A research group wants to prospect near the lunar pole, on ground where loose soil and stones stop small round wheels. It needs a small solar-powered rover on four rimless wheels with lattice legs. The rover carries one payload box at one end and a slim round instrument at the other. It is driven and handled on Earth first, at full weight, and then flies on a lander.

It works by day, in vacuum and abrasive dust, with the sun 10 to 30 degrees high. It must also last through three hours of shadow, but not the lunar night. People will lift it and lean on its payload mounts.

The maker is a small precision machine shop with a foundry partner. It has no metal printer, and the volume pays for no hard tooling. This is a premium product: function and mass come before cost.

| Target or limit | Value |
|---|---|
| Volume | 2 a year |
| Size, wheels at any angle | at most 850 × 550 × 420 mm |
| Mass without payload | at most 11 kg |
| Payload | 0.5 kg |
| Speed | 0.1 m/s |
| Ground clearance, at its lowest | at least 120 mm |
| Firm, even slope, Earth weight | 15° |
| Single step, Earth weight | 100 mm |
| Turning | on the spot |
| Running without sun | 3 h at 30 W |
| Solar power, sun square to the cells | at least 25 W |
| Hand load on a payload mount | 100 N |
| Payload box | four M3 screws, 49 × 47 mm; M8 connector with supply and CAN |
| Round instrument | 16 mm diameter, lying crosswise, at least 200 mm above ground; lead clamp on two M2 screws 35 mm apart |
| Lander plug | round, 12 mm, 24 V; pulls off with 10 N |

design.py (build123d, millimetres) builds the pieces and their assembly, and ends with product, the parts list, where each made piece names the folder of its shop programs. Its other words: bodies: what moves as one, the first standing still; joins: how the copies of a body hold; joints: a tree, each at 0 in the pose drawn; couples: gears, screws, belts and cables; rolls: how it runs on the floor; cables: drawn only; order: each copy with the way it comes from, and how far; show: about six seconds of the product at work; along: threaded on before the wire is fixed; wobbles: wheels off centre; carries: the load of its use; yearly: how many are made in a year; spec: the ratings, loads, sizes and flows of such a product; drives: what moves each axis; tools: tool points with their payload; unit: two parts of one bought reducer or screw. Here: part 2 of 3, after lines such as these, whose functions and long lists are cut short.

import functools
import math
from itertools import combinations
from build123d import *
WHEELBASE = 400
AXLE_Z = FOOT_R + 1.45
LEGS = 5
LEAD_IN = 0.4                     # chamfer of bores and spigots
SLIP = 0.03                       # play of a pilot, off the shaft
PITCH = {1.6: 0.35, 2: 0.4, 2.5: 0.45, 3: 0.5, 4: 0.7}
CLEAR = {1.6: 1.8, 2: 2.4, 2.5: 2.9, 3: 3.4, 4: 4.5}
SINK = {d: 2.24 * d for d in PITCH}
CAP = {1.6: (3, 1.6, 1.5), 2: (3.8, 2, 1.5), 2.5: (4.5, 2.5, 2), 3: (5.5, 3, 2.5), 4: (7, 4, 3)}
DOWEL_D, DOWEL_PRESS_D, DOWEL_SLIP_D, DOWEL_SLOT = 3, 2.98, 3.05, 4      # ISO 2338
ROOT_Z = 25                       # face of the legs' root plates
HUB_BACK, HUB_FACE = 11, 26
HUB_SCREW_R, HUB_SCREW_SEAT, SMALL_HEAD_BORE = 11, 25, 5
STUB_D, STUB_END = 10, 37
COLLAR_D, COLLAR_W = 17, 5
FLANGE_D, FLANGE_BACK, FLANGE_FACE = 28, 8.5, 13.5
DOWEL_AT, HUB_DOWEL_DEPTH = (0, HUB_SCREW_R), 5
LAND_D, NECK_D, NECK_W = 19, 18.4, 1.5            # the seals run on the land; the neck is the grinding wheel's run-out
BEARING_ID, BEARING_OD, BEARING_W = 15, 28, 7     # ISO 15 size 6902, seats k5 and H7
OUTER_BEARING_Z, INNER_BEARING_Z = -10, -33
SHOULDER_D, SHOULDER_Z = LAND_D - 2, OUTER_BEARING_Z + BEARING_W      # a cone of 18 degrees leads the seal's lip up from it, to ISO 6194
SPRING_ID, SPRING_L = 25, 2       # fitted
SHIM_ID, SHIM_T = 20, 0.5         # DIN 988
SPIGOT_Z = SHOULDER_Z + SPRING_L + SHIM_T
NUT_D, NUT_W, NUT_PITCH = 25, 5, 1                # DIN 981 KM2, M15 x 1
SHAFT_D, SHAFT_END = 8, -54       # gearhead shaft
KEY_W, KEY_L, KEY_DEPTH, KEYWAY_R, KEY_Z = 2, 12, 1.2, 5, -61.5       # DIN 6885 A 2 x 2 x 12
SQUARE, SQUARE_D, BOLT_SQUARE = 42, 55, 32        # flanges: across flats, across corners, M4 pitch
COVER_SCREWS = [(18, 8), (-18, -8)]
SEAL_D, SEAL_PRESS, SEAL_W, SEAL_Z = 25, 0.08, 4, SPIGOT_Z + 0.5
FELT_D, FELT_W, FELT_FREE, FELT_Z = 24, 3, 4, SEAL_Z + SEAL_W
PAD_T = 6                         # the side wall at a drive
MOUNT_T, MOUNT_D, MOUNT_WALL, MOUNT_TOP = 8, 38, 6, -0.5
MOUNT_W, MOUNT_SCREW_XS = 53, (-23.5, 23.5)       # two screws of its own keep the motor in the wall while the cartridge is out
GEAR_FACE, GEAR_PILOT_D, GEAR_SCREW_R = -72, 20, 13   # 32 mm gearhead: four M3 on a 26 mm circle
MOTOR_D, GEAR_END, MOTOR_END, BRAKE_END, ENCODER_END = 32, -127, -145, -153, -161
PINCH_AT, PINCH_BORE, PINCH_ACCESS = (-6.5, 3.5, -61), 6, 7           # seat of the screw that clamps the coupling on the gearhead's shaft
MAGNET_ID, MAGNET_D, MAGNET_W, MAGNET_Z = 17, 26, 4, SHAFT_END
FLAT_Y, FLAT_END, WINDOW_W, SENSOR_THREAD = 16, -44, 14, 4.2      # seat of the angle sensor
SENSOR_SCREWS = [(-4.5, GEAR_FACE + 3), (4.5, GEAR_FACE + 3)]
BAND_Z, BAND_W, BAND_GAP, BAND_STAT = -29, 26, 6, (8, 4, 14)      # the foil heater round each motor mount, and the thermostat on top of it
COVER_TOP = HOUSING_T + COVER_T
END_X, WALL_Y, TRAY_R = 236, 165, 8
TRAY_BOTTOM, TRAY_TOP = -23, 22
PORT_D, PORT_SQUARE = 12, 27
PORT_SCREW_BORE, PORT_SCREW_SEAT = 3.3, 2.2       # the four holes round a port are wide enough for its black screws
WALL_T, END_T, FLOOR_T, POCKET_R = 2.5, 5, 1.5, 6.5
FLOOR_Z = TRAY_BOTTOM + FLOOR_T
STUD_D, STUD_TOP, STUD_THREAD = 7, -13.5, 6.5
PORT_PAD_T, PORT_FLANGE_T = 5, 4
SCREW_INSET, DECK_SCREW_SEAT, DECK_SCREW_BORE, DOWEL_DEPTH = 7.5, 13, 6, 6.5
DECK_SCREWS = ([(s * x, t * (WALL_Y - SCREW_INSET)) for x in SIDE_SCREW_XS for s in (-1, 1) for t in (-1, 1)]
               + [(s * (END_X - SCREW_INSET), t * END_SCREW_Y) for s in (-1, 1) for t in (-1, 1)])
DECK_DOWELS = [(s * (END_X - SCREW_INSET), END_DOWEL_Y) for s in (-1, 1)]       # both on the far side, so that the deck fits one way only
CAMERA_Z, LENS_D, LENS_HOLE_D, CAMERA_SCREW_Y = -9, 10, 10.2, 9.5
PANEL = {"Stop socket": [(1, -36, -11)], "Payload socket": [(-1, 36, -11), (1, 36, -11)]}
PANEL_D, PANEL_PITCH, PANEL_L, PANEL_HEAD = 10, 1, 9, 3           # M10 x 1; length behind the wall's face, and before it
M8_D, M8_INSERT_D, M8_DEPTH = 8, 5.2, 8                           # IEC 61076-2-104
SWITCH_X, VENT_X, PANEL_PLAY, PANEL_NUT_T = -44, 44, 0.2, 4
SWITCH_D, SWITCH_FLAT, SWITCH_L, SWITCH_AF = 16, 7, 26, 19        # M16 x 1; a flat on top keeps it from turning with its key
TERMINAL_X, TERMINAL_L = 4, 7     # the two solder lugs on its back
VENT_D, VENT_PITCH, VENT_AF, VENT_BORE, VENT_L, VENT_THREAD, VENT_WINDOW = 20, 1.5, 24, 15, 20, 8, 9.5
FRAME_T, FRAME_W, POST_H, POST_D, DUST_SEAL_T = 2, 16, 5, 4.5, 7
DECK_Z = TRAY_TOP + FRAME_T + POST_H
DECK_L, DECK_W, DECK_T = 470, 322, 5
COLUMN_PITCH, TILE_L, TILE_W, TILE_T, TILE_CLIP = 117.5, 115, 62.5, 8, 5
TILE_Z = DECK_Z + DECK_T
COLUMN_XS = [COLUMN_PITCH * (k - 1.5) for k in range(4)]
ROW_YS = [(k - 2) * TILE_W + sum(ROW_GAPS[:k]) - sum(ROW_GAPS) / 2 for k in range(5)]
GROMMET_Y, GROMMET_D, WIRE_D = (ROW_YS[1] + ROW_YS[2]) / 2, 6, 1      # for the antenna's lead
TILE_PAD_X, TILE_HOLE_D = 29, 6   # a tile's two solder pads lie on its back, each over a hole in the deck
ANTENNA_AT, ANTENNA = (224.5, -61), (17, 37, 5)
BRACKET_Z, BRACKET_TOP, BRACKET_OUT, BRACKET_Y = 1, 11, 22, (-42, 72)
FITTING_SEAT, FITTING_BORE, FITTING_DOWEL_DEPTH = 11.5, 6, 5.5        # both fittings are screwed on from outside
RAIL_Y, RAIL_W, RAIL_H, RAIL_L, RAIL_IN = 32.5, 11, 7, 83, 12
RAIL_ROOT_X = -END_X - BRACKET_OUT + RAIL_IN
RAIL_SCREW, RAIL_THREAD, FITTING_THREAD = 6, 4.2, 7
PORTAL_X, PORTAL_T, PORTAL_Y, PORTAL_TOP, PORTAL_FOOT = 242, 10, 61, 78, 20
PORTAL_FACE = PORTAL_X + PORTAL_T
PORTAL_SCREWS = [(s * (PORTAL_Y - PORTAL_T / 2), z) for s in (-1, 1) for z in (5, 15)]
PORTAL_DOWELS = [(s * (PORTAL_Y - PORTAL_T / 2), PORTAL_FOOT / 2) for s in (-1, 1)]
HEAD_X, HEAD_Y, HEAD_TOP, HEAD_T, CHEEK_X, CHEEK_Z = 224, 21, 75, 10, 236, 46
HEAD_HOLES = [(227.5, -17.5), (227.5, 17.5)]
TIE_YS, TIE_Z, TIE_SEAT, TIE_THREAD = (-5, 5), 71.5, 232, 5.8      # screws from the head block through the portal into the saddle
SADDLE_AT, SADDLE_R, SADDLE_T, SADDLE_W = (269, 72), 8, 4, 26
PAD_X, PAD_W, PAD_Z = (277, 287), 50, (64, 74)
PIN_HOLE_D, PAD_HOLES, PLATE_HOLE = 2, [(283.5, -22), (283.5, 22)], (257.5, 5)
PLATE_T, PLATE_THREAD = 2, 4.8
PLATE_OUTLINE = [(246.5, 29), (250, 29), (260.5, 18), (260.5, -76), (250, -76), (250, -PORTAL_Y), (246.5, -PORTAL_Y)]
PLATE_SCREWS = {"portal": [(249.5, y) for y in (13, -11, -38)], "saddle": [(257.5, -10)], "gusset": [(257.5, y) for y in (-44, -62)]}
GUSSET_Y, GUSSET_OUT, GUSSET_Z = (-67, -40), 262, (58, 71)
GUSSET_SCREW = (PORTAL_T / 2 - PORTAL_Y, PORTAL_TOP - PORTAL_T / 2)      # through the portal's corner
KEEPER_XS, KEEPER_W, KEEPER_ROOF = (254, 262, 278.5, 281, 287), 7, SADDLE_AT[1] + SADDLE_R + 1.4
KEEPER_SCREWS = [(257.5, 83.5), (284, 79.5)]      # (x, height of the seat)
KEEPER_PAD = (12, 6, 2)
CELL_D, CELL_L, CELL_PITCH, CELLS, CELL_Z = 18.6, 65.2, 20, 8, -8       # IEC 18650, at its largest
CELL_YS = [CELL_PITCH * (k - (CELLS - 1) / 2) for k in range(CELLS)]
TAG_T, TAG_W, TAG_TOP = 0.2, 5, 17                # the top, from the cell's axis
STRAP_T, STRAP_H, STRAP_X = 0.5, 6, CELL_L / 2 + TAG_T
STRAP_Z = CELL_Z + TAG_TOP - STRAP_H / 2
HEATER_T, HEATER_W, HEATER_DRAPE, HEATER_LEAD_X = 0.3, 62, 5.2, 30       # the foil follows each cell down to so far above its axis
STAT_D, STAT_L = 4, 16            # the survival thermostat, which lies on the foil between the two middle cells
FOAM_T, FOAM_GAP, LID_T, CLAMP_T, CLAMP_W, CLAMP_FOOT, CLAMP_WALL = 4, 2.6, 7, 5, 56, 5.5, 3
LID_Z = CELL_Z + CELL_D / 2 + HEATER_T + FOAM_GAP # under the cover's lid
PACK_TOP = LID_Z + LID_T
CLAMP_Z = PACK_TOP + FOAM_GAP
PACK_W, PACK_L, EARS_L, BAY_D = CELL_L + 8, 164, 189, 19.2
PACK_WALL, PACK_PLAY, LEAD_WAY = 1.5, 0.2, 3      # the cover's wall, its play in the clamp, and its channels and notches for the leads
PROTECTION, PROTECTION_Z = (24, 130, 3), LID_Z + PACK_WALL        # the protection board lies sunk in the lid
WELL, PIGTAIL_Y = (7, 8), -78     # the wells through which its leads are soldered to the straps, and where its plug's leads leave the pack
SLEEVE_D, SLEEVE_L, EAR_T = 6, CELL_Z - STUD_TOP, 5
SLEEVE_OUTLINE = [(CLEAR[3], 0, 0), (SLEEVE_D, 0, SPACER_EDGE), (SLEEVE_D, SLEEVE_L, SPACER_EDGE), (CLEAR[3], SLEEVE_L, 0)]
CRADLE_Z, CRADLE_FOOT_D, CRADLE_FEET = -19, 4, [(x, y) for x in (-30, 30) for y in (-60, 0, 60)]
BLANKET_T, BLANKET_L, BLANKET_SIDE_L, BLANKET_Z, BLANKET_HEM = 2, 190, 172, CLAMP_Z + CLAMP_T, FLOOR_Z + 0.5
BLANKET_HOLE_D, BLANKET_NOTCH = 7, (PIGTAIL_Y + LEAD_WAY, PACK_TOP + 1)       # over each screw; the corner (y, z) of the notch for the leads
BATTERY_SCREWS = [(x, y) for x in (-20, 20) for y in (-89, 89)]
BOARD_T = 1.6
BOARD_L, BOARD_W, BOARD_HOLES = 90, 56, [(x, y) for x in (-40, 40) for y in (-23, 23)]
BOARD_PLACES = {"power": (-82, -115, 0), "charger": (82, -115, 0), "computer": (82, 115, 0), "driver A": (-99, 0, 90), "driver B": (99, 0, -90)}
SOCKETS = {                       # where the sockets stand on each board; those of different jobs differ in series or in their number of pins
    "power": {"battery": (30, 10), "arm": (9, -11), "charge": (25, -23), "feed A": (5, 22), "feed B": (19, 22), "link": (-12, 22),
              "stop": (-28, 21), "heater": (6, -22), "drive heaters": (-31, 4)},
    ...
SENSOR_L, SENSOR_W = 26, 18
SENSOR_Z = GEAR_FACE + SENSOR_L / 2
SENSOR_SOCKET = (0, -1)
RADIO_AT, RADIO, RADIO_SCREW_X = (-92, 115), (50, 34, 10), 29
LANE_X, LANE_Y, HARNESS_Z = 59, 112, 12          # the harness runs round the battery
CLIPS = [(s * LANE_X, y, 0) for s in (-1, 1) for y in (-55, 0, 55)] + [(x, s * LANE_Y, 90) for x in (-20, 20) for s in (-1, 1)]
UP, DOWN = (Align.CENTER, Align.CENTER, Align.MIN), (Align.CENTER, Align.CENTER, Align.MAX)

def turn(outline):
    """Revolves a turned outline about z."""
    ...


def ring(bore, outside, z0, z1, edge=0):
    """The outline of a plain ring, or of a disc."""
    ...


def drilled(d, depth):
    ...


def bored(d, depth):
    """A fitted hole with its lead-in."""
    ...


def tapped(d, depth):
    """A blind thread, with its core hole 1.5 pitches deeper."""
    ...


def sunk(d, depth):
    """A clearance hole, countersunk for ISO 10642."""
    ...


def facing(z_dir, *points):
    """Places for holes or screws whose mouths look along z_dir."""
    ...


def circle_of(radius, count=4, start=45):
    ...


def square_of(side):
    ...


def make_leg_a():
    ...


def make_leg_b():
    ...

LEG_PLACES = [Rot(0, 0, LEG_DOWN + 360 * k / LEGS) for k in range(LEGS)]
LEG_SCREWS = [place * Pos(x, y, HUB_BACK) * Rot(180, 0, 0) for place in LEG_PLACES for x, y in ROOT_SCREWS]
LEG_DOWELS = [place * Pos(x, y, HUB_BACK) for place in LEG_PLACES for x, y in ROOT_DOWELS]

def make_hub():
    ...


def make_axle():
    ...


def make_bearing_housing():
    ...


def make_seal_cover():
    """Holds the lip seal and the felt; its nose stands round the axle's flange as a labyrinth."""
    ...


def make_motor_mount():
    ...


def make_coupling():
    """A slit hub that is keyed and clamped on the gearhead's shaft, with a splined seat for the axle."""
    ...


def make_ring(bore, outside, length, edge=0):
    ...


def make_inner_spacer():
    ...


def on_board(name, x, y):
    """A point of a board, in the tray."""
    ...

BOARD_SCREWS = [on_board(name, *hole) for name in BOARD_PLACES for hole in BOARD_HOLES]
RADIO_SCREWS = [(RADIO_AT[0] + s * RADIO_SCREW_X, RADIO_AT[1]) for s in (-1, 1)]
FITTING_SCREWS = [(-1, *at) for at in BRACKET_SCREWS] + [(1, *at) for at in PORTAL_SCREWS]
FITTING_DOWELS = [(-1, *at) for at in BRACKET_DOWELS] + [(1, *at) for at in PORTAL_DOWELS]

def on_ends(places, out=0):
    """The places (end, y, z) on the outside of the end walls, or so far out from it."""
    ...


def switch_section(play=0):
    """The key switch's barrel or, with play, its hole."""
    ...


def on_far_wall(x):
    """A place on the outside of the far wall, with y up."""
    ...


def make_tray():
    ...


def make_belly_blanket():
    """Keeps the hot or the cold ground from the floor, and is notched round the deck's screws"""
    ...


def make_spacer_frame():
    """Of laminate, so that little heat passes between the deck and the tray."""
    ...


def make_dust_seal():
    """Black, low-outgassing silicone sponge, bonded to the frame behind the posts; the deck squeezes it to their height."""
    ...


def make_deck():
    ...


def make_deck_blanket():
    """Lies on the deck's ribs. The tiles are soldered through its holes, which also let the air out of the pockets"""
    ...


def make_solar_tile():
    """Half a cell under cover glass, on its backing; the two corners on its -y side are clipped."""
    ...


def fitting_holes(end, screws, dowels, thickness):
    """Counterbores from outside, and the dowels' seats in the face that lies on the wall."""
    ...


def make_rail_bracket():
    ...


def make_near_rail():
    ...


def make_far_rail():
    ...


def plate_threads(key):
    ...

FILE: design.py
def make_portal():
    with BuildPart() as portal:
        with BuildSketch(Plane.YZ.offset(END_X)) as arch:
            Rectangle(2 * PORTAL_Y, PORTAL_TOP, align=(Align.CENTER, Align.MIN))
            RectangleRounded(2 * (PORTAL_Y - PORTAL_T), 2 * (PORTAL_TOP - PORTAL_T), 5.5, mode=Mode.SUBTRACT)
        extrude(amount=PORTAL_FACE - END_X)
        with Locations((END_X, 0, PORTAL_FOOT)):
            Box(PORTAL_X - END_X, 2 * PORTAL_Y, PORTAL_TOP, align=(Align.MIN, Align.CENTER, Align.MIN), mode=Mode.SUBTRACT)
        fitting_holes(1, PORTAL_SCREWS, PORTAL_DOWELS, PORTAL_FACE - END_X)
        with Locations(*facing((-1, 0, 0), *[(PORTAL_X, y, TIE_Z) for y in TIE_YS])):
            drilled(CLEAR[2.5], PORTAL_T)
        with Locations(*facing((-1, 0, 0), (PORTAL_X, *GUSSET_SCREW))):
            sunk(3, PORTAL_T)
        plate_threads("portal")
    return portal.part


def make_head_block():
    with BuildPart() as block:
        with BuildSketch(Plane.XZ) as side:
            Polygon((HEAD_X, HEAD_TOP), (HEAD_X, HEAD_TOP - HEAD_T), (CHEEK_X, HEAD_TOP - HEAD_T), (CHEEK_X, CHEEK_Z), (PORTAL_X, CHEEK_Z), (PORTAL_X, HEAD_TOP), align=None)
        extrude(amount=HEAD_Y, both=True)
        with Locations(*[(x, y, HEAD_TOP) for x, y in HEAD_HOLES]):
            drilled(CLEAR[2], HEAD_T)
        with Locations(*facing((-1, 0, 0), *[(HEAD_X, y, TIE_Z) for y in TIE_YS])):
            drilled(SMALL_HEAD_BORE, TIE_SEAT - HEAD_X)
            drilled(CLEAR[2.5], PORTAL_X - HEAD_X)
    return block.part


def make_saddle():
    """A cradle for a round instrument, with a pad on its outer side."""
    x, z = SADDLE_AT
    with BuildPart() as saddle:
        with BuildSketch(Plane.XZ) as side:
            with Locations((x, z)):
                Circle(SADDLE_R + SADDLE_T)
                Rectangle(4 * SADDLE_R, 2 * SADDLE_R, align=(Align.CENTER, Align.MIN), mode=Mode.SUBTRACT)
            Polygon((PORTAL_FACE, PORTAL_TOP), (PORTAL_FACE, z - SADDLE_R - SADDLE_T), (x, z - SADDLE_R - SADDLE_T), (x, z), (x - SADDLE_R, z), (x - SADDLE_R, PORTAL_TOP), align=None)
            with Locations((x, z)):
                Circle(SADDLE_R, mode=Mode.SUBTRACT)
            with Locations((PAD_X[0], PAD_Z[0])):
                Rectangle(PAD_X[1] - PAD_X[0], PAD_Z[1] - PAD_Z[0], align=Align.MIN)
            fillet(side.vertices().sort_by_distance((PAD_X[0] + 1, PAD_Z[0]))[0], 4.5)
        extrude(amount=SADDLE_W / 2, both=True)
        with Locations((PAD_X[0], 0, PAD_Z[0])):
            Box(PAD_X[1] - PAD_X[0], PAD_W, PAD_Z[1] - PAD_Z[0], align=(Align.MIN, Align.CENTER, Align.MIN))
        with Locations(*facing((-1, 0, 0), *[(PORTAL_FACE, y, TIE_Z) for y in TIE_YS])):
            tapped(2.5, TIE_THREAD)
        with Locations(*[(x, y, PAD_Z[1]) for x, y in PAD_HOLES]):
            drilled(PIN_HOLE_D, PAD_Z[1] - PAD_Z[0])
        plate_threads("saddle")
        with Locations((KEEPER_SCREWS[0][0], 0, PORTAL_TOP), (KEEPER_SCREWS[1][0], 0, PAD_Z[1])):
            tapped(2, PLATE_THREAD)
    return saddle.part


def make_gusset():
    with BuildPart() as gusset:
        with BuildSketch(Plane.XZ.offset(-GUSSET_Y[1])):
            Polygon((PORTAL_FACE, PORTAL_TOP), (PORTAL_FACE, GUSSET_Z[0]), (PORTAL_FACE + 2, GUSSET_Z[0]), (GUSSET_OUT, GUSSET_Z[1]), (GUSSET_OUT, PORTAL_TOP), align=None)
        extrude(amount=GUSSET_Y[1] - GUSSET_Y[0])
        with Locations(*facing((-1, 0, 0), (PORTAL_FACE, *GUSSET_SCREW))):
            tapped(3, FITTING_THREAD)
        plate_threads("gusset")
    return gusset.part


def make_top_plate():
    with BuildPart() as plate:
        with BuildSketch():
            Polygon(*PLATE_OUTLINE[::-1], align=None)
        extrude(amount=PLATE_T)
        with Locations(*[(x, y, PLATE_T) for holes in PLATE_SCREWS.values() for x, y in holes]):
            sunk(2, PLATE_T)
        with Locations((*PLATE_HOLE, PLATE_T)):
            drilled(PIN_HOLE_D, PLATE_T)
        with Locations((KEEPER_SCREWS[0][0], 0, PLATE_T)):
            drilled(CLEAR[2], PLATE_T)
    return plate.part


def make_keeper():
    """Holds the round instrument down in its saddle."""
    start, near, far, step, end = KEEPER_XS
    (_, top), (_, foot) = KEEPER_SCREWS
    low = PORTAL_TOP + PLATE_T
    with BuildPart() as keeper:
        with BuildSketch(Plane.XZ):
            Polygon((start, top), (start, low), (near, low), (near, KEEPER_ROOF), (far, KEEPER_ROOF), (far, PAD_Z[1]), (end, PAD_Z[1]),
                    (end, foot), (step, foot), (step, top), align=None)
        extrude(amount=KEEPER_W / 2, both=True)
        with Locations(*[(x, 0, z) for x, z in KEEPER_SCREWS]):
            drilled(CLEAR[2], foot - PAD_Z[1])
    return keeper.part


def make_keeper_pad():
    """Low-outgassing silicone sponge, bonded under the keeper's roof."""
    return make_block(*KEEPER_PAD, 1)


# ================================================================ battery and boards
CELL_WAYS = [1 - 2 * (k // 2 % 2) for k in range(CELLS)]       # four pairs in series: each pair lies the other way round
STRAPS = {"End strap": [(-1, 0, 2), (-1, 6, 2)], "Link strap": [(1, 0, 4), (-1, 2, 4), (1, 4, 4)]}      # side, first cell, cells
ALL_STRAPS = STRAPS["End strap"] + STRAPS["Link strap"]


def strap_y(first, cells):
    return (CELL_YS[first] + CELL_YS[first + cells - 1]) / 2


def strap_length(cells):
    return CELL_PITCH * (cells - 1) + TAG_W + 2


def make_cradle():
    with BuildPart() as cradle:
        with BuildSketch(Plane.XY.offset(CRADLE_Z)):
            RectangleRounded(PACK_W, PACK_L, 2)
        extrude(amount=CELL_Z - CRADLE_Z)
        with BuildSketch(Plane.XY.offset(STUD_TOP + SLEEVE_L / 2)):
            RectangleRounded(CLAMP_W, EARS_L, 4)
        extrude(amount=EAR_T / 2, both=True)
        with Locations(*[(x, y, CRADLE_Z) for x, y in CRADLE_FEET]):
            Cylinder(CRADLE_FOOT_D / 2, CRADLE_Z - FLOOR_Z, align=DOWN)
        with Locations(*[(0, y, CELL_Z + (BAY_D - CELL_D) / 2) for y in CELL_YS]):
            Cylinder(BAY_D / 2, CELL_L + 2, rotation=(0, 90, 0), mode=Mode.SUBTRACT)
        with Locations(*[(x, y, CELL_Z) for x, y in BATTERY_SCREWS]):
            drilled(SLEEVE_D + PACK_PLAY, SLEEVE_L)
    return cradle.part


def make_battery_sleeve():
    with BuildPart() as sleeve:
        turn(SLEEVE_OUTLINE)
    return sleeve.part


def make_battery_cover():
    """Shuts the cells in, with each strap in a pocket of its own. The protection board's leads reach the straps through channels and wells,
    where they are soldered one by one, so that no live lead is ever loose."""
    bay_w, bay_end, deep = PROTECTION[0] + 1, PROTECTION[1] / 2 + 0.5, PACK_TOP - PROTECTION_Z
    with BuildPart() as cover:
        with BuildSketch(Plane.XY.offset(CELL_Z)):
            RectangleRounded(PACK_W, PACK_L, 2)
        extrude(amount=PACK_TOP - CELL_Z)
        with Locations((0, 0, CELL_Z)):
            Box(PACK_W - 2 * PACK_WALL, PACK_L - 2 * PACK_WALL, LID_Z - CELL_Z, align=UP, mode=Mode.SUBTRACT)
        with BuildSketch(Plane.XY.offset(PROTECTION_Z)):
            with Locations((0, bay_end)):
                Rectangle(bay_w, bay_end - PIGTAIL_Y + LEAD_WAY / 2, align=(Align.CENTER, Align.MAX))
            with Locations((-PACK_W / 4, PIGTAIL_Y)):
                Rectangle(PACK_W / 2, LEAD_WAY)
            with Locations(*[(side * STRAP_X / 2, strap_y(first, cells)) for side, first, cells in ALL_STRAPS]):
                Rectangle(STRAP_X, LEAD_WAY)
        extrude(amount=deep, mode=Mode.SUBTRACT)
        for side, first, cells in ALL_STRAPS:
            with Locations((side * STRAP_X, strap_y(first, cells), LID_Z)):
                Box(3, strap_length(cells) + 2, STRAP_Z + STRAP_H / 2 + 2 * PACK_PLAY - LID_Z, align=UP, mode=Mode.SUBTRACT)
            with Locations((side * (PACK_W / 2 - PACK_WALL - WELL[0] / 2), strap_y(first, cells), LID_Z)):
                Box(*WELL, LID_T, align=UP, mode=Mode.SUBTRACT)
        with Locations(*[(s * HEATER_LEAD_X, -PACK_L / 2, CELL_Z) for s in (-1, 1)]):
            Box(LEAD_WAY, 2 * PACK_WALL, LID_Z - CELL_Z, align=UP, mode=Mode.SUBTRACT)
    return cover.part


def make_battery_clamp():
    room_l = PACK_L + 2 * PACK_PLAY
    with BuildPart() as clamp:
        with BuildSketch(Plane.XY.offset(CELL_Z)):
            RectangleRounded(CLAMP_W, EARS_L, 4)
        extrude(amount=CLAMP_FOOT)
        with Locations((0, 0, CELL_Z)):
            Box(CLAMP_W, room_l + 2 * CLAMP_WALL, CLAMP_Z + CLAMP_T - CELL_Z, align=UP)
            Box(CLAMP_W, room_l, CLAMP_Z - CELL_Z, align=UP, mode=Mode.SUBTRACT)
        with Locations(*[(x, y, CELL_Z + CLAMP_FOOT) for x, y in BATTERY_SCREWS]):
            drilled(CLEAR[3], CLAMP_FOOT)
    return clamp.part


def make_floor_blanket():
    with BuildPart() as blanket:
        with BuildSketch():
            RectangleRounded(PACK_W, BLANKET_L, 2)
            for d, places in ((CRADLE_FOOT_D, CRADLE_FEET), (STUD_D, BATTERY_SCREWS)):
                with Locations(*places):
                    Circle(d / 2 + 0.5, mode=Mode.SUBTRACT)
        extrude(amount=BLANKET_T)
    return blanket.part


def make_battery_blanket():
    """A cross, folded down on all four sides. It comes off with the clamp, whose screws pass through its holes; the leads leave at its corners."""
    high = BLANKET_Z - BLANKET_HEM
    with BuildPart() as blanket:
        for plane, span, length in ((Plane.XZ, PACK_W, BLANKET_SIDE_L), (Plane.YZ, BLANKET_L, PACK_W - 2 * BLANKET_T)):
            with BuildSketch(plane):
                with Locations((0, BLANKET_HEM)):
                    RectangleRounded(span + 2 * BLANKET_T, 2 * (high + BLANKET_T), 2 * BLANKET_T)
                    RectangleRounded(span, 2 * high, BLANKET_T, mode=Mode.SUBTRACT)
                    Rectangle(2 * span, 2 * high, align=(Align.CENTER, Align.MAX), mode=Mode.SUBTRACT)
            extrude(amount=length / 2, both=True)
        with Locations(*[(x, y, BLANKET_Z + BLANKET_T) for x, y in BATTERY_SCREWS]):
            drilled(BLANKET_HOLE_D, BLANKET_T)
        with Locations((-PACK_W / 2, *BLANKET_NOTCH)):
            Box(BLANKET_T, BLANKET_L, high, align=Align.MAX, mode=Mode.SUBTRACT)
    return blanket.part


def strap(cells):
    """Soldered across the tags of so many cells, with a hole for its lead."""
    with BuildPart() as strip:
        with BuildSketch():
            RectangleRounded(strap_length(cells), STRAP_H, 1)
            Circle(1, mode=Mode.SUBTRACT)
        extrude(amount=STRAP_T)
    return strip.part


def make_end_strap():
    return strap(2)


def make_link_strap():
    return strap(4)


def make_block(length, width, height, radius=2):
    with BuildPart() as block:
        with BuildSketch():
            RectangleRounded(length, width, radius)
        extrude(amount=height)
    return block.part


def make_battery_pad():
    """Low-outgassing silicone sponge, which the cover squeezes onto the heater and the cells."""
    return make_block(CLAMP_W - 2, CELLS * CELL_PITCH - 4, FOAM_T)


def make_lid_pad():
    """The same sponge. It closes the protection board and the wells in, and the clamp holds the pack down through it."""
    return make_block(PACK_W, PACK_L, FOAM_T)


def bare_board(length, width, holes, d):
    with BuildPart() as board:
        add(make_block(length, width, BOARD_T))
        with Locations(*[(x, y, BOARD_T) for x, y in holes]):
            drilled(d, BOARD_T)
    return board.part


def make_power_board():
    return bare_board(BOARD_L, BOARD_W, BOARD_HOLES, 3.2)


def make_charger_board():
    return bare_board(BOARD_L, BOARD_W, BOARD_HOLES, 3.2)


def make_computer_board():
    return bare_board(BOARD_L, BOARD_W, BOARD_HOLES, 3.2)


def make_driver_board():
    return bare_board(BOARD_L, BOARD_W, BOARD_HOLES, 3.2)


SENSOR_HOLES = [(x, SENSOR_Z - z) for x, z in SENSOR_SCREWS]


def make_angle_sensor():
    return bare_board(SENSOR_W, SENSOR_L, SENSOR_HOLES, 2.2)


def make_screw(standard, d, length):
    head, high, key = CAP[d]
    point = [(0, -length, 0), (d, -length, 0.12 * d)]
    if standard == "ISO4762":
        outline, top = [(d, 0, 0), (head, 0, 0), (head, high, high / 10), (0, high, 0)], high
    elif standard == "ISO7380":
        outline, top = [(d, 0, 0), (1.9 * d, 0, 0), (1.9 * d, 0.1 * d, 0), (1.5 * d, 0.35 * d, 0), (0.8 * d, 0.55 * d, 0), (0, 0.55 * d, 0)], 0.55 * d
    else:
        outline, top = [(d, (d - SINK[d]) / 2, 0), (SINK[d], 0, 0), (0, 0, 0)], 0
    with BuildPart() as screw:
        turn(point + outline)
        with BuildSketch(Plane.XY.offset(top)):
            RegularPolygon((key if standard == "ISO4762" else 0.6 * d) / 2, 6, major_radius=False)
        extrude(amount=-0.4 * d, mode=Mode.SUBTRACT)
    return screw.part


def make_turned(outline):
    with BuildPart() as piece:
        turn(outline)
    return piece.part


def make_outer_ring():
    """With the balls and the shields, which stand back from its faces."""
    return make_turned([(19.6, 0.3, 0), (23.8, 0.3, 0), (23.8, 0, 0), (BEARING_OD, 0, 0), (BEARING_OD, BEARING_W, 0),
                        (23.8, BEARING_W, 0), (23.8, BEARING_W - 0.3, 0), (19.6, BEARING_W - 0.3, 0)])


def make_locknut():
    with BuildPart() as nut:
        turn([(BEARING_ID, -NUT_W, 0), (NUT_D, -NUT_W, 0), (NUT_D, -1.2, 0), (21, 0, 0), (BEARING_ID, 0, 0)])
        with PolarLocations(NUT_D / 2, 4):
            Box(4, 4, NUT_W, align=DOWN, mode=Mode.SUBTRACT)
    return nut.part


def make_key():
    with BuildPart() as key:
        with BuildSketch(Plane.YZ.offset(SHAFT_D / 2 - KEY_DEPTH)):
            SlotOverall(KEY_L, KEY_W, rotation=90)
        extrude(amount=KEY_W)
    return key.part


def make_collar():
    """A slit clamp collar with its screw."""
    with BuildPart() as collar:
        turn(ring(STUB_D, COLLAR_D, 0, COLLAR_W, 0.3))
        Box(COLLAR_D, 1, COLLAR_W, align=(Align.MIN, Align.CENTER, Align.MIN), mode=Mode.SUBTRACT)
        with Locations(*facing((0, -1, 0), (6.7, -COLLAR_D / 2, COLLAR_W / 2))):
            drilled(3.4, 4)
            Cylinder(0.8, COLLAR_D / 2 + 3, align=DOWN)
        Cylinder(COLLAR_D / 2, COLLAR_W, align=UP, mode=Mode.INTERSECT)
    return collar.part


def make_gearhead():
    """The case with its ring gear."""
    with BuildPart() as case:
        turn([(8.2, GEAR_FACE + 2, 0), (8.2, GEAR_FACE - 9, 0), (27, GEAR_FACE - 9, 0), (27, GEAR_END, 0), (MOTOR_D, GEAR_END, LEAD_IN),
              (MOTOR_D, GEAR_FACE, LEAD_IN), (GEAR_PILOT_D - SLIP, GEAR_FACE, 0), (GEAR_PILOT_D - SLIP, GEAR_FACE + 2, LEAD_IN)])
        with Locations(*[(x, y, GEAR_FACE) for x, y in circle_of(GEAR_SCREW_R)]):
            drilled(3, 6)
    return case.part


def make_gearhead_output():
    with BuildPart() as output:
        turn([(0, SHAFT_END, 0), (0, GEAR_END + 9, 0), (8, GEAR_END + 9, 0), (8, GEAR_END + 1, 0), (26, GEAR_END + 1, 0), (26, GEAR_FACE - 9.2, 0),
              (SHAFT_D - 0.02, GEAR_FACE - 9.2, 0), (SHAFT_D - 0.02, SHAFT_END, 0.5)])
        add(Pos(0, 0, KEY_Z) * make_key(), mode=Mode.SUBTRACT)
    return output.part


def can(z0, z1, inside, socket=0):
    """A motor-sized can with a wall at its rear, and a socket on top."""
    with BuildPart() as case:
        turn([(3.2, z0, 0), (MOTOR_D, z0, LEAD_IN), (MOTOR_D, z1, LEAD_IN), (inside, z1, 0), (inside, z0 + 1.5, 0), (3.2, z0 + 1.5, 0)])
        if socket:
            with Locations((0, MOTOR_D / 2, (z0 + z1) / 2)):
                Box(socket, 6, 5)
    return case.part


def make_rotor():
    return make_turned([(0, ENCODER_END + 4, 0), (3, ENCODER_END + 4, 0), (3, MOTOR_END + 1.7, 0), (17, MOTOR_END + 1.7, 0), (17, GEAR_END - 1, 0),
                        (3, GEAR_END - 1, 0), (3, GEAR_END + 8, 0), (0, GEAR_END + 8, 0)])


def make_port():
    """A flush round socket on a square flange, which lies inside the wall; z points outward from there."""
    with BuildPart() as port:
        add(Pos(0, 0, -PORT_FLANGE_T) * make_block(PORT_SQUARE + 7, PORT_SQUARE + 7, PORT_FLANGE_T, 3.5))
        turn(ring(0, PORT_D - 0.1, -12, PORT_PAD_T - 0.5, 0.3))
        with Locations((0, 0, PORT_PAD_T)):
            drilled(10, 9)
        with GridLocations(PORT_SQUARE, PORT_SQUARE, 2, 2):
            drilled(1.6, PORT_FLANGE_T)
    return port.part


def make_port_plug():
    with BuildPart() as plug:
        turn(ring(0, 10, -4, PORT_PAD_T - 1, 0.5))
        with BuildSketch(Plane.XY.offset(PORT_PAD_T - 1)):
            RegularPolygon(2, 6, major_radius=False)
        extrude(amount=-2, mode=Mode.SUBTRACT)
    return plug.part


def hexagon(across_flats, height):
    with BuildSketch() as section:
        RegularPolygon(across_flats / 2, 6, major_radius=False)
    extrude(section.sketch, height)


def make_panel_socket():
    """z points outward from the outside of the wall, as in the switch and the vent."""
    with BuildPart() as socket:
        turn([(0, -PANEL_L, 0), (PANEL_D, -PANEL_L, 0.6), (PANEL_D, 0, 0), (0, 0, 0)])
        hexagon(PANEL_D + 3, PANEL_HEAD)
        with Locations((0, 0, PANEL_HEAD)):
            drilled(M8_D, M8_DEPTH)
            Cylinder(M8_INSERT_D / 2, M8_DEPTH, align=DOWN)
    return socket.part


def make_flight_plug():
    """A flat steel cap that bridges the stop socket's poles; z = 0 is the socket's face."""
    with BuildPart() as plug:
        bore, end = M8_INSERT_D + 0.2, 2 - M8_DEPTH
        turn([(0, 0.5, 0), (bore, 0.5, 0), (bore, end, 0), (M8_D, end, LEAD_IN), (M8_D, 0, 0), (PANEL_D + 3, 0, 0), (PANEL_D + 3, 4, 1.5), (0, 4, 0)])
        with BuildSketch(Plane.XY.offset(4)):
            RegularPolygon(2, 6, major_radius=False)
        extrude(amount=-2.5, mode=Mode.SUBTRACT)
    return plug.part


def make_arming_switch():
    with BuildPart() as switch:
        extrude(switch_section(), -SWITCH_L)
        turn([(0, 0, 0), (SWITCH_AF, 0, 0), (SWITCH_AF, PANEL_HEAD, 1), (0, PANEL_HEAD, 0)])
        with Locations((0, 0, PANEL_HEAD)):
            Box(6, 1.5, 12, align=DOWN, mode=Mode.SUBTRACT)
        with Locations((-TERMINAL_X, 0, -SWITCH_L), (TERMINAL_X, 0, -SWITCH_L)):
            Box(0.8, 4.8, TERMINAL_L, align=DOWN)
    return switch.part


def make_vent():
    """A cage with a shut end, which no dust can fly straight through."""
    with BuildPart() as vent:
        turn([(0, -VENT_L, 0), (VENT_D - 2, -VENT_L, LEAD_IN), (VENT_D - 2, -VENT_THREAD, 0), (VENT_D, -VENT_THREAD, LEAD_IN), (VENT_D, 0, 0), (0, 0, 0)])
        hexagon(VENT_AF, PANEL_HEAD)
        with Locations((0, 0, PANEL_HEAD)):
            bored(VENT_BORE, PANEL_HEAD + VENT_L - 1)
        with Locations((0, 0, 1 - VENT_L)):
            for angle in (0, 90):
                Box(VENT_D, VENT_WINDOW, VENT_L - VENT_THREAD - 2, rotation=(0, 0, angle), align=UP, mode=Mode.SUBTRACT)
    return vent.part


def make_panel_nut(d, across_flats):
    with BuildPart() as nut:
        hexagon(across_flats, PANEL_NUT_T)
        with Locations((0, 0, PANEL_NUT_T)):
            drilled(d, PANEL_NUT_T)
    return nut.part


def make_drive_heater():
    """A foil that is bonded round the motor mount, with its thermostat on top."""
    with BuildPart() as heater:
        turn(ring(MOUNT_D + 0.05, MOUNT_D + 0.05 + 2 * HEATER_T, BAND_Z - BAND_W / 2, BAND_Z + BAND_W / 2))
        with Locations((0, -MOUNT_D / 2, BAND_Z)):
            Box(BAND_GAP, BAND_GAP, BAND_W, mode=Mode.SUBTRACT)
        with Locations((0, (MOUNT_D + HEATER_T) / 2, BAND_Z)):
            Box(*BAND_STAT, align=(Align.CENTER, Align.MIN, Align.CENTER))
    return heater.part


def make_heater():
    """A foil that is bonded round the top of each cell; z = 0 is at the cells' axes."""
    with BuildPart() as heater:
        with BuildSketch(Plane.YZ):
            for t, mode in ((HEATER_T, Mode.ADD), (0, Mode.SUBTRACT)):
                with Locations(*[(y, 0) for y in CELL_YS]):
                    Circle(CELL_D / 2 + t, mode=mode)
                Rectangle(CELL_YS[-1] - CELL_YS[0], 2 * (HEATER_DRAPE + t), mode=mode)
            Rectangle(PACK_L, CELL_D, align=(Align.CENTER, Align.MAX), mode=Mode.SUBTRACT)
            Rectangle(PACK_L, 2 * HEATER_DRAPE, mode=Mode.SUBTRACT)
        extrude(amount=HEATER_W / 2, both=True)
        with Locations((0, 0, HEATER_DRAPE + (HEATER_T + STAT_D) / 2)):
            Cylinder(STAT_D / 2, STAT_L, rotation=(0, 90, 0))
    return heater.part

def make_camera():
    """z points outward from the inside of the wall, and y up."""
    with BuildPart() as camera:
        add(Pos(0, 0, -12) * make_block(24, 20, 12))
        turn([(0, 0, 0), (LENS_D, 0, 0), (LENS_D, END_T, LEAD_IN), (7, END_T, 0), (5, END_T - 1, 0), (0, END_T - 0.6, 0)])
        with Locations((0, 11, -7)):
            Box(10, 2, 4)
        with Locations((-CAMERA_SCREW_Y, 0), (CAMERA_SCREW_Y, 0)):
            drilled(2, 5)
    return camera.part


def make_radio():
    with BuildPart() as radio:
        add(make_block(*RADIO))
        add(make_block(2 * RADIO_SCREW_X + 8, 10, BOARD_T))
        with Locations((-RADIO_SCREW_X, 0, BOARD_T), (RADIO_SCREW_X, 0, BOARD_T)):
            drilled(CLEAR[3], BOARD_T)
        with Locations((-15, 8, RADIO[2])):
            Box(10, 4, 2, align=UP)
        with Locations((15, 8, RADIO[2])):
            Cylinder(2, 2, align=UP)
    return radio.part


def make_antenna():
    with BuildPart() as antenna:
        add(make_block(*ANTENNA, 1))
        chamfer(antenna.edges().group_by(Axis.Z)[-1], 0.5)
    return antenna.part


def make_clip():
    """A wire saddle on a stem."""
    with BuildPart() as clip:
        add(make_block(20, 10, 1.5))
        with BuildSketch(Plane.XZ):
            Rectangle(4, HARNESS_Z - FLOOR_Z, align=(Align.CENTER, Align.MIN))
            with Locations((0, HARNESS_Z - FLOOR_Z)):
                RectangleRounded(19, 11, 2.5)
                RectangleRounded(16, 8, 1, mode=Mode.SUBTRACT)
        extrude(amount=2, both=True)
    return clip.part


def make_cell():
    """Plus is at +z; both tags point along +y."""
    with BuildPart() as cell:
        turn([(0, 0, 0), (CELL_D, 0, LEAD_IN), (CELL_D, CELL_L - 1.2, LEAD_IN), (6.6, CELL_L - 1.2, 0), (6.6, CELL_L, 0), (0, CELL_L, 0)])
        with Locations(*[(0, TAG_TOP, z) for z in (-TAG_T, CELL_L)]):
            Box(TAG_W, TAG_TOP + 2, TAG_T, align=(Align.CENTER, Align.MAX, Align.MIN))
    return cell.part


def make_grommet():
    """The deck squeezes its neck, which grips the lead and keeps the dust out."""
    neck = 1.15 * GROMMET_D
    with BuildPart() as grommet:
        turn([(0, -1.5, 0), (GROMMET_D - 0.5, -1.5, 0), (7.4, 0, 0), (neck, 0, 0), (neck, DECK_T, 0), (8, DECK_T, 0), (8, DECK_T + 1.5, 0.5), (0, DECK_T + 1.5, 0)])
        with Locations((0, 0, DECK_T + 1.5)):
            drilled(WIRE_D, DECK_T + 3)
    return grommet.part


# ================================================================ where things stand
BODY = Pos(0, 0, AXLE_Z)
# name, end (x), side (y) and hand of each wheel; those that stand crosswise are alike
WHEELS = [("near A", -1, -1, "A"), ("near B", 1, -1, "B"), ("far B", 1, 1, "A"), ("far A", -1, 1, "B")]
SIDES = {s: Rot(0, 0, 90 + 90 * s) * Pos(0, -WALL_Y, 0) * Rot(90, 0, 0) for s in (-1, 1)}
DRIVES = [BODY * Pos(end * WHEELBASE / 2, 0, 0) * SIDES[side] for _, end, side, _ in WHEELS]
PORTS = [BODY * SIDES[s] * Pos(0, 0, -PORT_PAD_T) for s in (-1, 1)]
CAMERAS = [BODY * Rot(0, 0, 90 * s) * Pos(0, END_T - END_X, CAMERA_Z) * Rot(90, 0, 0) for s in (-1, 1)]
BOARDS = {name: BODY * Pos(x, y, STUD_TOP) * Rot(0, 0, angle) for name, (x, y, angle) in BOARD_PLACES.items()}
SENSOR = Pos(0, FLAT_Y, SENSOR_Z) * Rot(-90, 0, 0)
FLIP = Rot(180, 0, 0)
SCREWS = {
    "Leg screw": ("ISO10642", 3, 10), "Hub screw": ("ISO4762", 2.5, 16), "Drive screw": ("ISO7380", 4, 20), "Cover screw": ("ISO4762", 2, 6),
    "Gearhead screw": ("ISO7380", 3, 10), "Coupling screw": ("ISO4762", 3, 10), "Sensor screw": ("ISO4762", 2, 5), "Deck screw": ("ISO4762", 3, 20),
    "Board screw": ("ISO4762", 3, 6), "Battery screw": ("ISO4762", 3, 16), "Port screw": ("ISO4762", 1.6, 6), "Camera screw": ("ISO10642", 2, 8),
    "Fitting screw": ("ISO4762", 3, 16), "Rail screw": ("ISO10642", 3, 6), "Tie screw": ("ISO4762", 2.5, 25), "Plate screw": ("ISO10642", 2, 6),
    "Gusset screw": ("ISO10642", 3, 16), "Mount screw": ("ISO10642", 3, 12), "Keeper screw": ("ISO4762", 2, 10),
}


def in_drives(piece, *places, hand="AB"):
    """Copies of a piece at the same places in each drive."""
    return [drive * place * piece for drive, wheel in zip(DRIVES, WHEELS) if wheel[3] in hand for place in places or [Location()]]


def at_height(z, points):
    return [Pos(x, y, z) for x, y in points]


def strap_places(name):
    return [BODY * Pos(side * STRAP_X, strap_y(first, cells), STRAP_Z) * Rot(0, 0, 90 * side) * Rot(90, 0, 0) for side, first, cells in STRAPS[name]]


if __name__ == "__main__":
    screw = {name: make_screw(*size) for name, size in SCREWS.items()}
    tile, cell, clip, collar, port, port_plug, camera = (make() for make in (make_solar_tile, make_cell, make_clip, make_collar, make_port, make_port_plug, make_camera))
    driver, end_strap, link_strap = make_driver_board(), make_end_strap(), make_link_strap()
    deck_dowel, dowel, panel_socket, sleeve = make_ring(0, DOWEL_D, 16, 0.3), make_ring(0, DOWEL_D, 10, 0.3), make_panel_socket(), make_battery_sleeve()
    bearings = (Pos(0, 0, OUTER_BEARING_Z), Pos(0, 0, INNER_BEARING_Z))
    assembly = Compound(children=[
        BODY * make_tray(),  # Tray-1
        *in_drives(make_leg_a(), *[Pos(0, 0, ROOT_Z) * place for place in LEG_PLACES], hand="A"),  # Leg A
        *in_drives(make_leg_b(), *[Pos(0, 0, ROOT_Z) * place for place in LEG_PLACES], hand="B"),  # Leg B
        *in_drives(make_hub()),  # Hub
        *in_drives(screw["Leg screw"], *LEG_SCREWS),  # Leg screw
        *in_drives(dowel, *LEG_DOWELS),  # Leg dowel
        *in_drives(screw["Hub screw"], *at_height(HUB_SCREW_SEAT, circle_of(HUB_SCREW_R))),  # Hub screw
        *[drive * Pos(0, 0, HUB_FACE) * Rot(0, 0, 180 * (wheel[3] == "B")) * collar for drive, wheel in zip(DRIVES, WHEELS)],  # Collar
        *in_drives(make_axle()),  # Axle
        *in_drives(make_ring(0, DOWEL_D, 8, 0.3), Pos(*DOWEL_AT, FLANGE_BACK + 0.5)),  # Hub dowel
        *in_drives(make_seal_cover()),  # Seal cover
        *in_drives(make_ring(LAND_D, FELT_D, FELT_FREE), Pos(0, 0, FELT_Z)),  # Felt ring
        *in_drives(make_ring(LAND_D, SEAL_D + SEAL_PRESS, SEAL_W, 0.3), Pos(0, 0, SEAL_Z)),  # Lip seal
        *in_drives(make_ring(SHIM_ID, BEARING_OD - 0.1, SHIM_T), Pos(0, 0, SPIGOT_Z - SHIM_T)),  # Seal shim
        *in_drives(make_bearing_housing()),  # Bearing housing
        *in_drives(make_ring(BEARING_ID, 19.2, BEARING_W), *bearings),  # Inner ring
        *in_drives(make_outer_ring(), *bearings),  # Outer ring
        *in_drives(make_inner_spacer(), Pos(0, 0, INNER_BEARING_Z + BEARING_W)),  # Inner spacer
        *in_drives(make_ring(SPRING_ID, BEARING_OD - 0.4, SPRING_L + 0.2), Pos(0, 0, SHOULDER_Z)),  # Wave spring
        *in_drives(make_locknut(), Pos(0, 0, INNER_BEARING_Z)),  # Locknut
        *in_drives(screw["Cover screw"], *at_height(COVER_TOP, COVER_SCREWS)),  # Cover screw
        *in_drives(screw["Drive screw"], *at_height(COVER_TOP, square_of(BOLT_SQUARE))),  # Drive screw
        *in_drives(make_key(), Pos(0, 0, KEY_Z)),  # Key
        *in_drives(make_coupling()),  # Coupling
        *in_drives(screw["Coupling screw"], *facing((0, 1, 0), PINCH_AT)),  # Coupling screw
        *in_drives(make_ring(MAGNET_ID, MAGNET_D, MAGNET_W, 0.3), Pos(0, 0, MAGNET_Z)),  # Ring magnet
        *in_drives(make_motor_mount()),  # Motor mount
        *in_drives(make_drive_heater()),  # Drive heater
        *in_drives(screw["Mount screw"], *[Pos(x, 0, 0) for x in MOUNT_SCREW_XS]),  # Mount screw
        *in_drives(screw["Gearhead screw"], *at_height(GEAR_FACE + MOUNT_WALL, circle_of(GEAR_SCREW_R))),  # Gearhead screw
        *in_drives(make_angle_sensor(), SENSOR),  # Angle sensor
        *in_drives(screw["Sensor screw"], *[SENSOR * place for place in at_height(BOARD_T, SENSOR_HOLES)]),  # Sensor screw
        *in_drives(make_gearhead()),  # Gearhead
        *in_drives(make_gearhead_output()),  # Gearhead output
        *in_drives(make_ring(3, 7, 7), Pos(0, 0, GEAR_END + 1)),  # Sun pinion
        *in_drives(can(MOTOR_END, GEAR_END, 18, socket=8)),  # Motor stator
        *in_drives(make_rotor()),  # Motor rotor
        *in_drives(can(BRAKE_END, MOTOR_END, 19)),  # Brake stator
        *in_drives(make_ring(3, 18, 5), Pos(0, 0, BRAKE_END + 2)),  # Brake rotor
        *in_drives(can(ENCODER_END, BRAKE_END, 26, socket=12)),  # Encoder
        *in_drives(make_ring(3, 10, 3), Pos(0, 0, ENCODER_END + 4)),  # Encoder magnet
        BODY * Pos(0, 0, TRAY_TOP) * make_spacer_frame(),  # Spacer frame-1
        BODY * Pos(0, 0, TRAY_TOP + FRAME_T) * make_dust_seal(),  # Dust seal-1
        BODY * Pos(0, 0, DECK_Z) * make_deck(),  # Deck-1
        BODY * Pos(0, 0, DECK_Z - BLANKET_T) * make_deck_blanket(),  # Deck blanket-1
        BODY * Pos(0, 0, TRAY_BOTTOM - BLANKET_T) * make_belly_blanket(),  # Belly blanket-1
        *[BODY * Pos(x, y, TRAY_TOP - DOWEL_DEPTH + 0.5) * deck_dowel for x, y in DECK_DOWELS],  # Deck dowel
        *[BODY * place * FLIP * screw["Deck screw"] for place in at_height(DECK_SCREW_SEAT, DECK_SCREWS)],  # Deck screw
        *[BODY * Pos(x, y, TILE_Z) * Rot(0, 0, 180 * (row % 2)) * tile for x in COLUMN_XS for row, y in enumerate(ROW_YS)],  # Solar tile
        BODY * Pos(0, GROMMET_Y, DECK_Z) * make_grommet(),  # Grommet-1
        BODY * Pos(*ANTENNA_AT, TILE_Z + TILE_T) * make_antenna(),  # Antenna-1
        *[place * port for place in PORTS],  # Port
        *[place * port_plug for place in PORTS],  # Port plug
        *[place * hole * screw["Port screw"] for place in PORTS for hole in at_height(PORT_PAD_T - PORT_SCREW_SEAT, square_of(PORT_SQUARE))],  # Port screw
        *[place * camera for place in CAMERAS],  # Camera
        *[place * Pos(x, 0, END_T) * screw["Camera screw"] for place in CAMERAS for x in (-CAMERA_SCREW_Y, CAMERA_SCREW_Y)],  # Camera screw
        BODY * on_ends(PANEL["Stop socket"])[0] * panel_socket,  # Stop socket-1
        BODY * on_ends(PANEL["Stop socket"], PANEL_HEAD)[0] * make_flight_plug(),  # Flight plug-1
        *[BODY * place * panel_socket for place in on_ends(PANEL["Payload socket"])],  # Payload socket
        BODY * on_far_wall(SWITCH_X) * make_arming_switch(),  # Arming switch-1
        BODY * on_far_wall(SWITCH_X) * Pos(0, 0, -WALL_T - PANEL_NUT_T) * make_panel_nut(SWITCH_D, SWITCH_AF),  # Switch nut-1
        BODY * on_far_wall(VENT_X) * make_vent(),  # Vent-1
        BODY * on_far_wall(VENT_X) * Pos(0, 0, -WALL_T - PANEL_NUT_T) * make_panel_nut(VENT_D, VENT_AF),  # Vent nut-1
        BODY * make_rail_bracket(),  # Rail bracket-1
        BODY * Pos(RAIL_ROOT_X, -RAIL_Y, BRACKET_TOP - RAIL_H) * make_near_rail(),  # Near rail-1
        BODY * Pos(RAIL_ROOT_X, RAIL_Y, BRACKET_TOP - RAIL_H) * make_far_rail(),  # Far rail-1
        *[BODY * Pos(RAIL_ROOT_X - RAIL_SCREW, y, BRACKET_Z) * FLIP * screw["Rail screw"] for y in (-RAIL_Y, RAIL_Y)],  # Rail screw
        *[BODY * place * screw["Fitting screw"] for place in on_ends(FITTING_SCREWS, FITTING_SEAT)],  # Fitting screw
        *[BODY * place * dowel for place in on_ends(FITTING_DOWELS, -END_T)],  # Fitting dowel
        BODY * make_portal(),  # Portal-1
        BODY * make_head_block(),  # Head block-1
        BODY * make_saddle(),  # Saddle-1
        BODY * make_gusset(),  # Gusset-1
        BODY * facing((-1, 0, 0), (PORTAL_X, *GUSSET_SCREW))[0] * screw["Gusset screw"],  # Gusset screw-1
        BODY * Pos(0, 0, PORTAL_TOP) * make_top_plate(),  # Top plate-1
        *[BODY * place * screw["Tie screw"] for place in facing((-1, 0, 0), *[(TIE_SEAT, y, TIE_Z) for y in TIE_YS])],  # Tie screw
        *[BODY * place * screw["Plate screw"] for holes in PLATE_SCREWS.values() for place in at_height(PORTAL_TOP + PLATE_T, holes)],  # Plate screw
        BODY * make_keeper(),  # Keeper-1
        BODY * Pos(SADDLE_AT[0], 0, KEEPER_ROOF - KEEPER_PAD[2]) * make_keeper_pad(),  # Keeper pad-1
        *[BODY * Pos(x, 0, z) * screw["Keeper screw"] for x, z in KEEPER_SCREWS],  # Keeper screw
        BODY * Pos(0, 0, FLOOR_Z) * make_floor_blanket(),  # Floor blanket-1
        BODY * make_cradle(),  # Cradle-1
        *[BODY * place * sleeve for place in at_height(STUD_TOP, BATTERY_SCREWS)],  # Battery sleeve
        *[BODY * Pos(-way * CELL_L / 2, y, CELL_Z) * Rot(0, 0, 90 * way) * Rot(90, 0, 0) * cell for y, way in zip(CELL_YS, CELL_WAYS)],  # Cell
        *[place * end_strap for place in strap_places("End strap")],  # End strap
        *[place * link_strap for place in strap_places("Link strap")],  # Link strap
        BODY * Pos(0, 0, CELL_Z) * make_heater(),  # Heater-1
        BODY * Pos(0, 0, LID_Z - FOAM_T) * make_battery_pad(),  # Battery pad-1
        BODY * make_battery_cover(),  # Battery cover-1
        BODY * Pos(0, 0, PROTECTION_Z) * make_block(*PROTECTION),  # Protection board-1
        BODY * Pos(0, 0, PACK_TOP) * make_lid_pad(),  # Lid pad-1
        BODY * make_battery_clamp(),  # Battery clamp-1
        *[BODY * place * screw["Battery screw"] for place in at_height(CELL_Z + CLAMP_FOOT, BATTERY_SCREWS)],  # Battery screw
        BODY * make_battery_blanket(),  # Battery blanket-1
        BOARDS["power"] * make_power_board(),  # Power board-1
        BOARDS["charger"] * make_charger_board(),  # Charger board-1
        BOARDS["computer"] * make_computer_board(),  # Computer board-1
        *[BOARDS[name] * driver for name in ("driver A", "driver B")],  # Driver board
        BODY * Pos(*RADIO_AT, STUD_TOP) * make_radio(),  # Radio-1
        *[BODY * place * screw["Board screw"] for place in at_height(STUD_TOP + BOARD_T, BOARD_SCREWS + RADIO_SCREWS)],  # Board screw
        *[BODY * Pos(x, y, FLOOR_Z) * Rot(0, 0, angle) * clip for x, y, angle in CLIPS],  # Cable clip
    ])


# ================================================================ the product
def names(piece, count, group=1):
    """The names of count copies: those of the first, second, ... drive."""
    return [f"{piece}-{(group - 1) * count + k + 1}" for k in range(count)]


def of_drive(n, *pieces):
    return [name for piece in pieces for name in names(*(piece if isinstance(piece, tuple) else (piece, 1)), n)]


def legs_of(n):
    return names(f"Leg {WHEELS[n - 1][3]}", LEGS, (n + 1) // 2)


def made(folder, material, finish):
    return {"folder": folder, "material": material, "finish": finish}


def bought(name, material, finish, grams, **more):
    return {"bought": name, "material": material, "finish": finish, "grams": grams, **more}


def thread(d, start, end, male=False, pitch=None):
    return {"male": male, "d": d, "pitch": pitch or PITCH[d], "from": start, "to": end}


def put(copies, way=(0, 0, 1), travel=60, **more):
    return {"put": [copies] if isinstance(copies, str) else copies, "from": list(way), "travel": travel, **more}


def drive_steps(n):
    """The motor unit is lowered into the tray, pushed into its bore in the wall and screwed there. The cartridge follows from outside,
    its axle turned by hand until the spline slides in."""
    out = (0, WHEELS[n - 1][2], 0)
    inward, key_side = (0, -out[1], 0), (-out[1], 0, 0)
    own = lambda *pieces: of_drive(n, *pieces)
    inner, outer = own(("Inner ring", 2)), own(("Outer ring", 2))
    return [
        {"group": f"motor unit {n}", "steps": [
            {"group": f"mount {n}", "steps": [{"put": own("Motor mount")}, put(own("Drive heater"), inward)]},
            {"put": own(*GEARMOTOR)}, put(own("Key"), key_side, 10), put(own("Coupling"), out, 30), put(f"@mount {n}", out, 50),
            put(own(("Gearhead screw", 4)), out, 80), put(own("Coupling screw"), travel=30), put(own("Ring magnet"), out, 70),
            put(own("Angle sensor"), travel=20), put(own(("Sensor screw", 2)), travel=20)]},
        {"put": [f"@motor unit {n}"], "path": [[0, -out[1] * PAD_T, 0], [0, 0, 60]]}, put(own(("Mount screw", 2)), out, 30),
        {"group": f"cartridge {n}", "steps": [
            {"put": own("Axle")}, put(own("Hub dowel"), out, 40),
            {"group": f"cover {n}", "steps": [{"put": own("Seal cover")}, put(own("Felt ring"), inward, 20), put(own("Lip seal"), inward, 20)]},
            put(f"@cover {n}", inward, 70), put(own("Seal shim"), inward), put(own("Wave spring"), inward), put([inner[0], outer[0]], inward),
            put(own("Inner spacer"), inward), put([inner[1], outer[1]], inward), put(own("Locknut"), inward, 30),
            put(own("Bearing housing"), inward, 70), put(own(("Cover screw", 2)), out, 40)]},
        put(f"@cartridge {n}", out, 70), put(own(("Drive screw", 4)), out, 40)]


def wheel_steps(n):
    out, inward = ((0, s * WHEELS[n - 1][2], 0) for s in (1, -1))
    return [
        {"group": f"wheel {n}", "steps": [{"put": of_drive(n, "Hub")}, put(of_drive(n, ("Leg dowel", 2 * LEGS)), inward, 20), put(legs_of(n), out, 20),
                                          put(of_drive(n, ("Leg screw", 2 * LEGS)), inward, 20)]},
        put(f"@wheel {n}", out, 40), put(of_drive(n, ("Hub screw", 4)), out, 30), put(of_drive(n, "Collar"), out, 20)]


# The harness
def lead(d, colour, *corners):
    """A cable along straight runs in the body; its corners are rounded to three and a half diameters."""
    points = [Vector(corner) + Vector(0, 0, AXLE_Z) for corner in corners]
    ways = [(b - a).normalized() for a, b in zip(points, points[1:])]
    through = [(points[0], ways[0])]
    for corner, before, after in zip(points[1:], ways, ways[1:]):
        back = 3.5 * d * math.tan(math.radians(before.get_angle(after)) / 2)
        through += [(corner - before * back, before), (corner + after * back, after)]
    through.append((points[-1], ways[-1]))
    return {"d": d, "finish": f"{colour} rubber", "through": [["frame", *([round(v, 3) for v in vector] for vector in pair)] for pair in through]}


def arch(d, colour, start, z, *rest):
    """A cable that rises from its start, runs level at z through the corners (x, y), and comes down on its end."""
    return lead(d, colour, start, *[(*point[:2], z) for point in (start, *rest)], rest[-1])


def plug(board, socket, aside=0):
    x, y = SOCKETS[board.split()[0]][socket]
    return (*on_board(board, x + aside, y), STUD_TOP + BOARD_T)


def drive_cables(end, side):
    board, number, x = "driver " + "AB"[end > 0], 1 + (end * side < 0), end * WHEELBASE / 2
    top = MOTOR_D / 2 + 1.6
    motor, encoder = plug(board, f"motor {number}"), plug(board, f"encoder {number}")
    motor_y, encoder_y = (side * (WALL_Y + z) for z in ((GEAR_END + MOTOR_END) / 2, (BRAKE_END + ENCODER_END) / 2))
    return [lead(2.5, "black", (x - end * 4, motor_y, top), (*motor[:2], top), motor),
            lead(2.5, "grey", (x - end * 6, encoder_y, top), (x - end * 25, encoder_y, top), (*encoder[:2], top), encoder),
            arch(1.6, "grey", (x, side * (WALL_Y + SENSOR_Z - SENSOR_SOCKET[1]), FLAT_Y + BOARD_T), 23.5, plug(board, f"angle {number}"))]


def battery_cables():
    """Five leads join the straps to the protection board, inside the pack. Only its two protected leads leave, and end in the battery's plug."""
    z, corner, crown = PROTECTION_Z + PROTECTION[2] / 2, -(BLANKET_L + BLANKET_SIDE_L) / 4, CELL_Z + CELL_D / 2 + HEATER_T
    cables = []
    for (side, first, cells), colour in zip(ALL_STRAPS, ("black", "red", "white", "yellow", "blue")):
        y = strap_y(first, cells)
        cables.append(lead(1.6, colour, (side * PROTECTION[0] / 2, y, z), (side * (STRAP_X - 6), y, z), (side * (STRAP_X + STRAP_T), y, STRAP_Z)))
    for s, colour, start in ((-1, "red", (0, 5 - PROTECTION[1] / 2, z + 2.5)), (1, "black", (0, -PROTECTION[1] / 2, z))):
        end = plug("power", "battery", 2 * s)
        cables.append(lead(2, colour, start, (0, PIGTAIL_Y, start[2]), (end[0], PIGTAIL_Y, start[2]), (*end[:2], start[2] - 4), end))
    heater, x = plug("power", "heater"), HEATER_LEAD_X
    cables.append(lead(2, "orange", *[(*at, crown + 1) for at in ((-x, CELL_YS[0]), (-x, corner), (-45, corner), (-62, -102), (-62, -130), heater[:2])], heater))
    for s, colour, end in ((-1, "white", plug("charger", "thermistor")), (1, "orange", plug("charger", "survival"))):
        x, y = HEATER_LEAD_X + 0.7 * s, corner + 1.5 * s
        cables.append(lead(1.2, colour, *[(*at, crown + 0.6) for at in ((x, CELL_YS[0]), (x, y), (end[0] - 8, y), end[:2])], end))
    return cables


def tile_pad(column, row, pole):
    """The pad of a tile's plus (1) or minus (-1); every other row lies the other way round."""
    return COLUMN_XS[column] + pole * (1 - 2 * (row % 2)) * TILE_PAD_X, ROW_YS[row], TILE_Z


def solar_cables():
    """Each half of the deck is a string, soldered from below with a bow in each link. Its two leads hang in a loop, so that the deck can be lifted."""
    cables, rows = [], range(len(ROW_YS))
    for s, columns in ((-1, (0, 1)), (1, (2, 3))):
        string = [(columns[0], row) for row in rows] + [(columns[1], row) for row in reversed(rows)]
        for before, after in zip(string, string[1:]):
            a, b = Vector(tile_pad(*before, 1)), Vector(tile_pad(*after, -1))
            bow = (a + b) / 2 + (b - a).normalized().cross(Vector(0, 0, 8))
            cables.append(arch(0.8, "black", tuple(a), DECK_Z - BLANKET_T - 0.5, tuple(bow), tuple(b)))
        for pole, tile, colour in ((-1, string[0], "black"), (1, string[-1], "red")):
            aside, z, low = s * (3 + pole), DECK_Z - 4 + pole * WIRE_D / 2, DECK_Z - 7
            pad, end = tile_pad(*tile, pole), plug("charger", "solar", -aside)
            cables.append(lead(WIRE_D, colour, pad, (*pad[:2], z), (40 + aside, -20 - aside, z), (120 - aside, -20 - aside, low), (*end[:2], low), end))
    x, coax = ANTENNA_AT[0], (RADIO_AT[0] + 15, RADIO_AT[1] + 8, STUD_TOP + RADIO[2] + 2)
    over, lying = TILE_Z + TILE_T + 1, TILE_Z + WIRE_D / 2        # the antenna's lead lies on the deck, between two rows
    return cables + [lead(WIRE_D, "black", (x, ANTENNA_AT[1] + ANTENNA[1] / 2, over), (x, GROMMET_Y, over), (x - 15, GROMMET_Y, lying), (20, GROMMET_Y, lying),
                          (9, GROMMET_Y, TILE_Z + 6), (0, GROMMET_Y, TILE_Z + 6), (0, GROMMET_Y, 22), (60, 10, 22), (20, 70, 22), (*coax[:2], 22), coax)]


def from_panel(name, copy, z):
    """The way of a lead from the back of a socket in an end wall, up to z between the wall and the drives."""
    end, y, height = PANEL[name][copy]
    back = END_X - PANEL_L
    return [(end * back, y, height), (end * (back - 7.5), y, height), (end * (back - 7.5), y, z)]
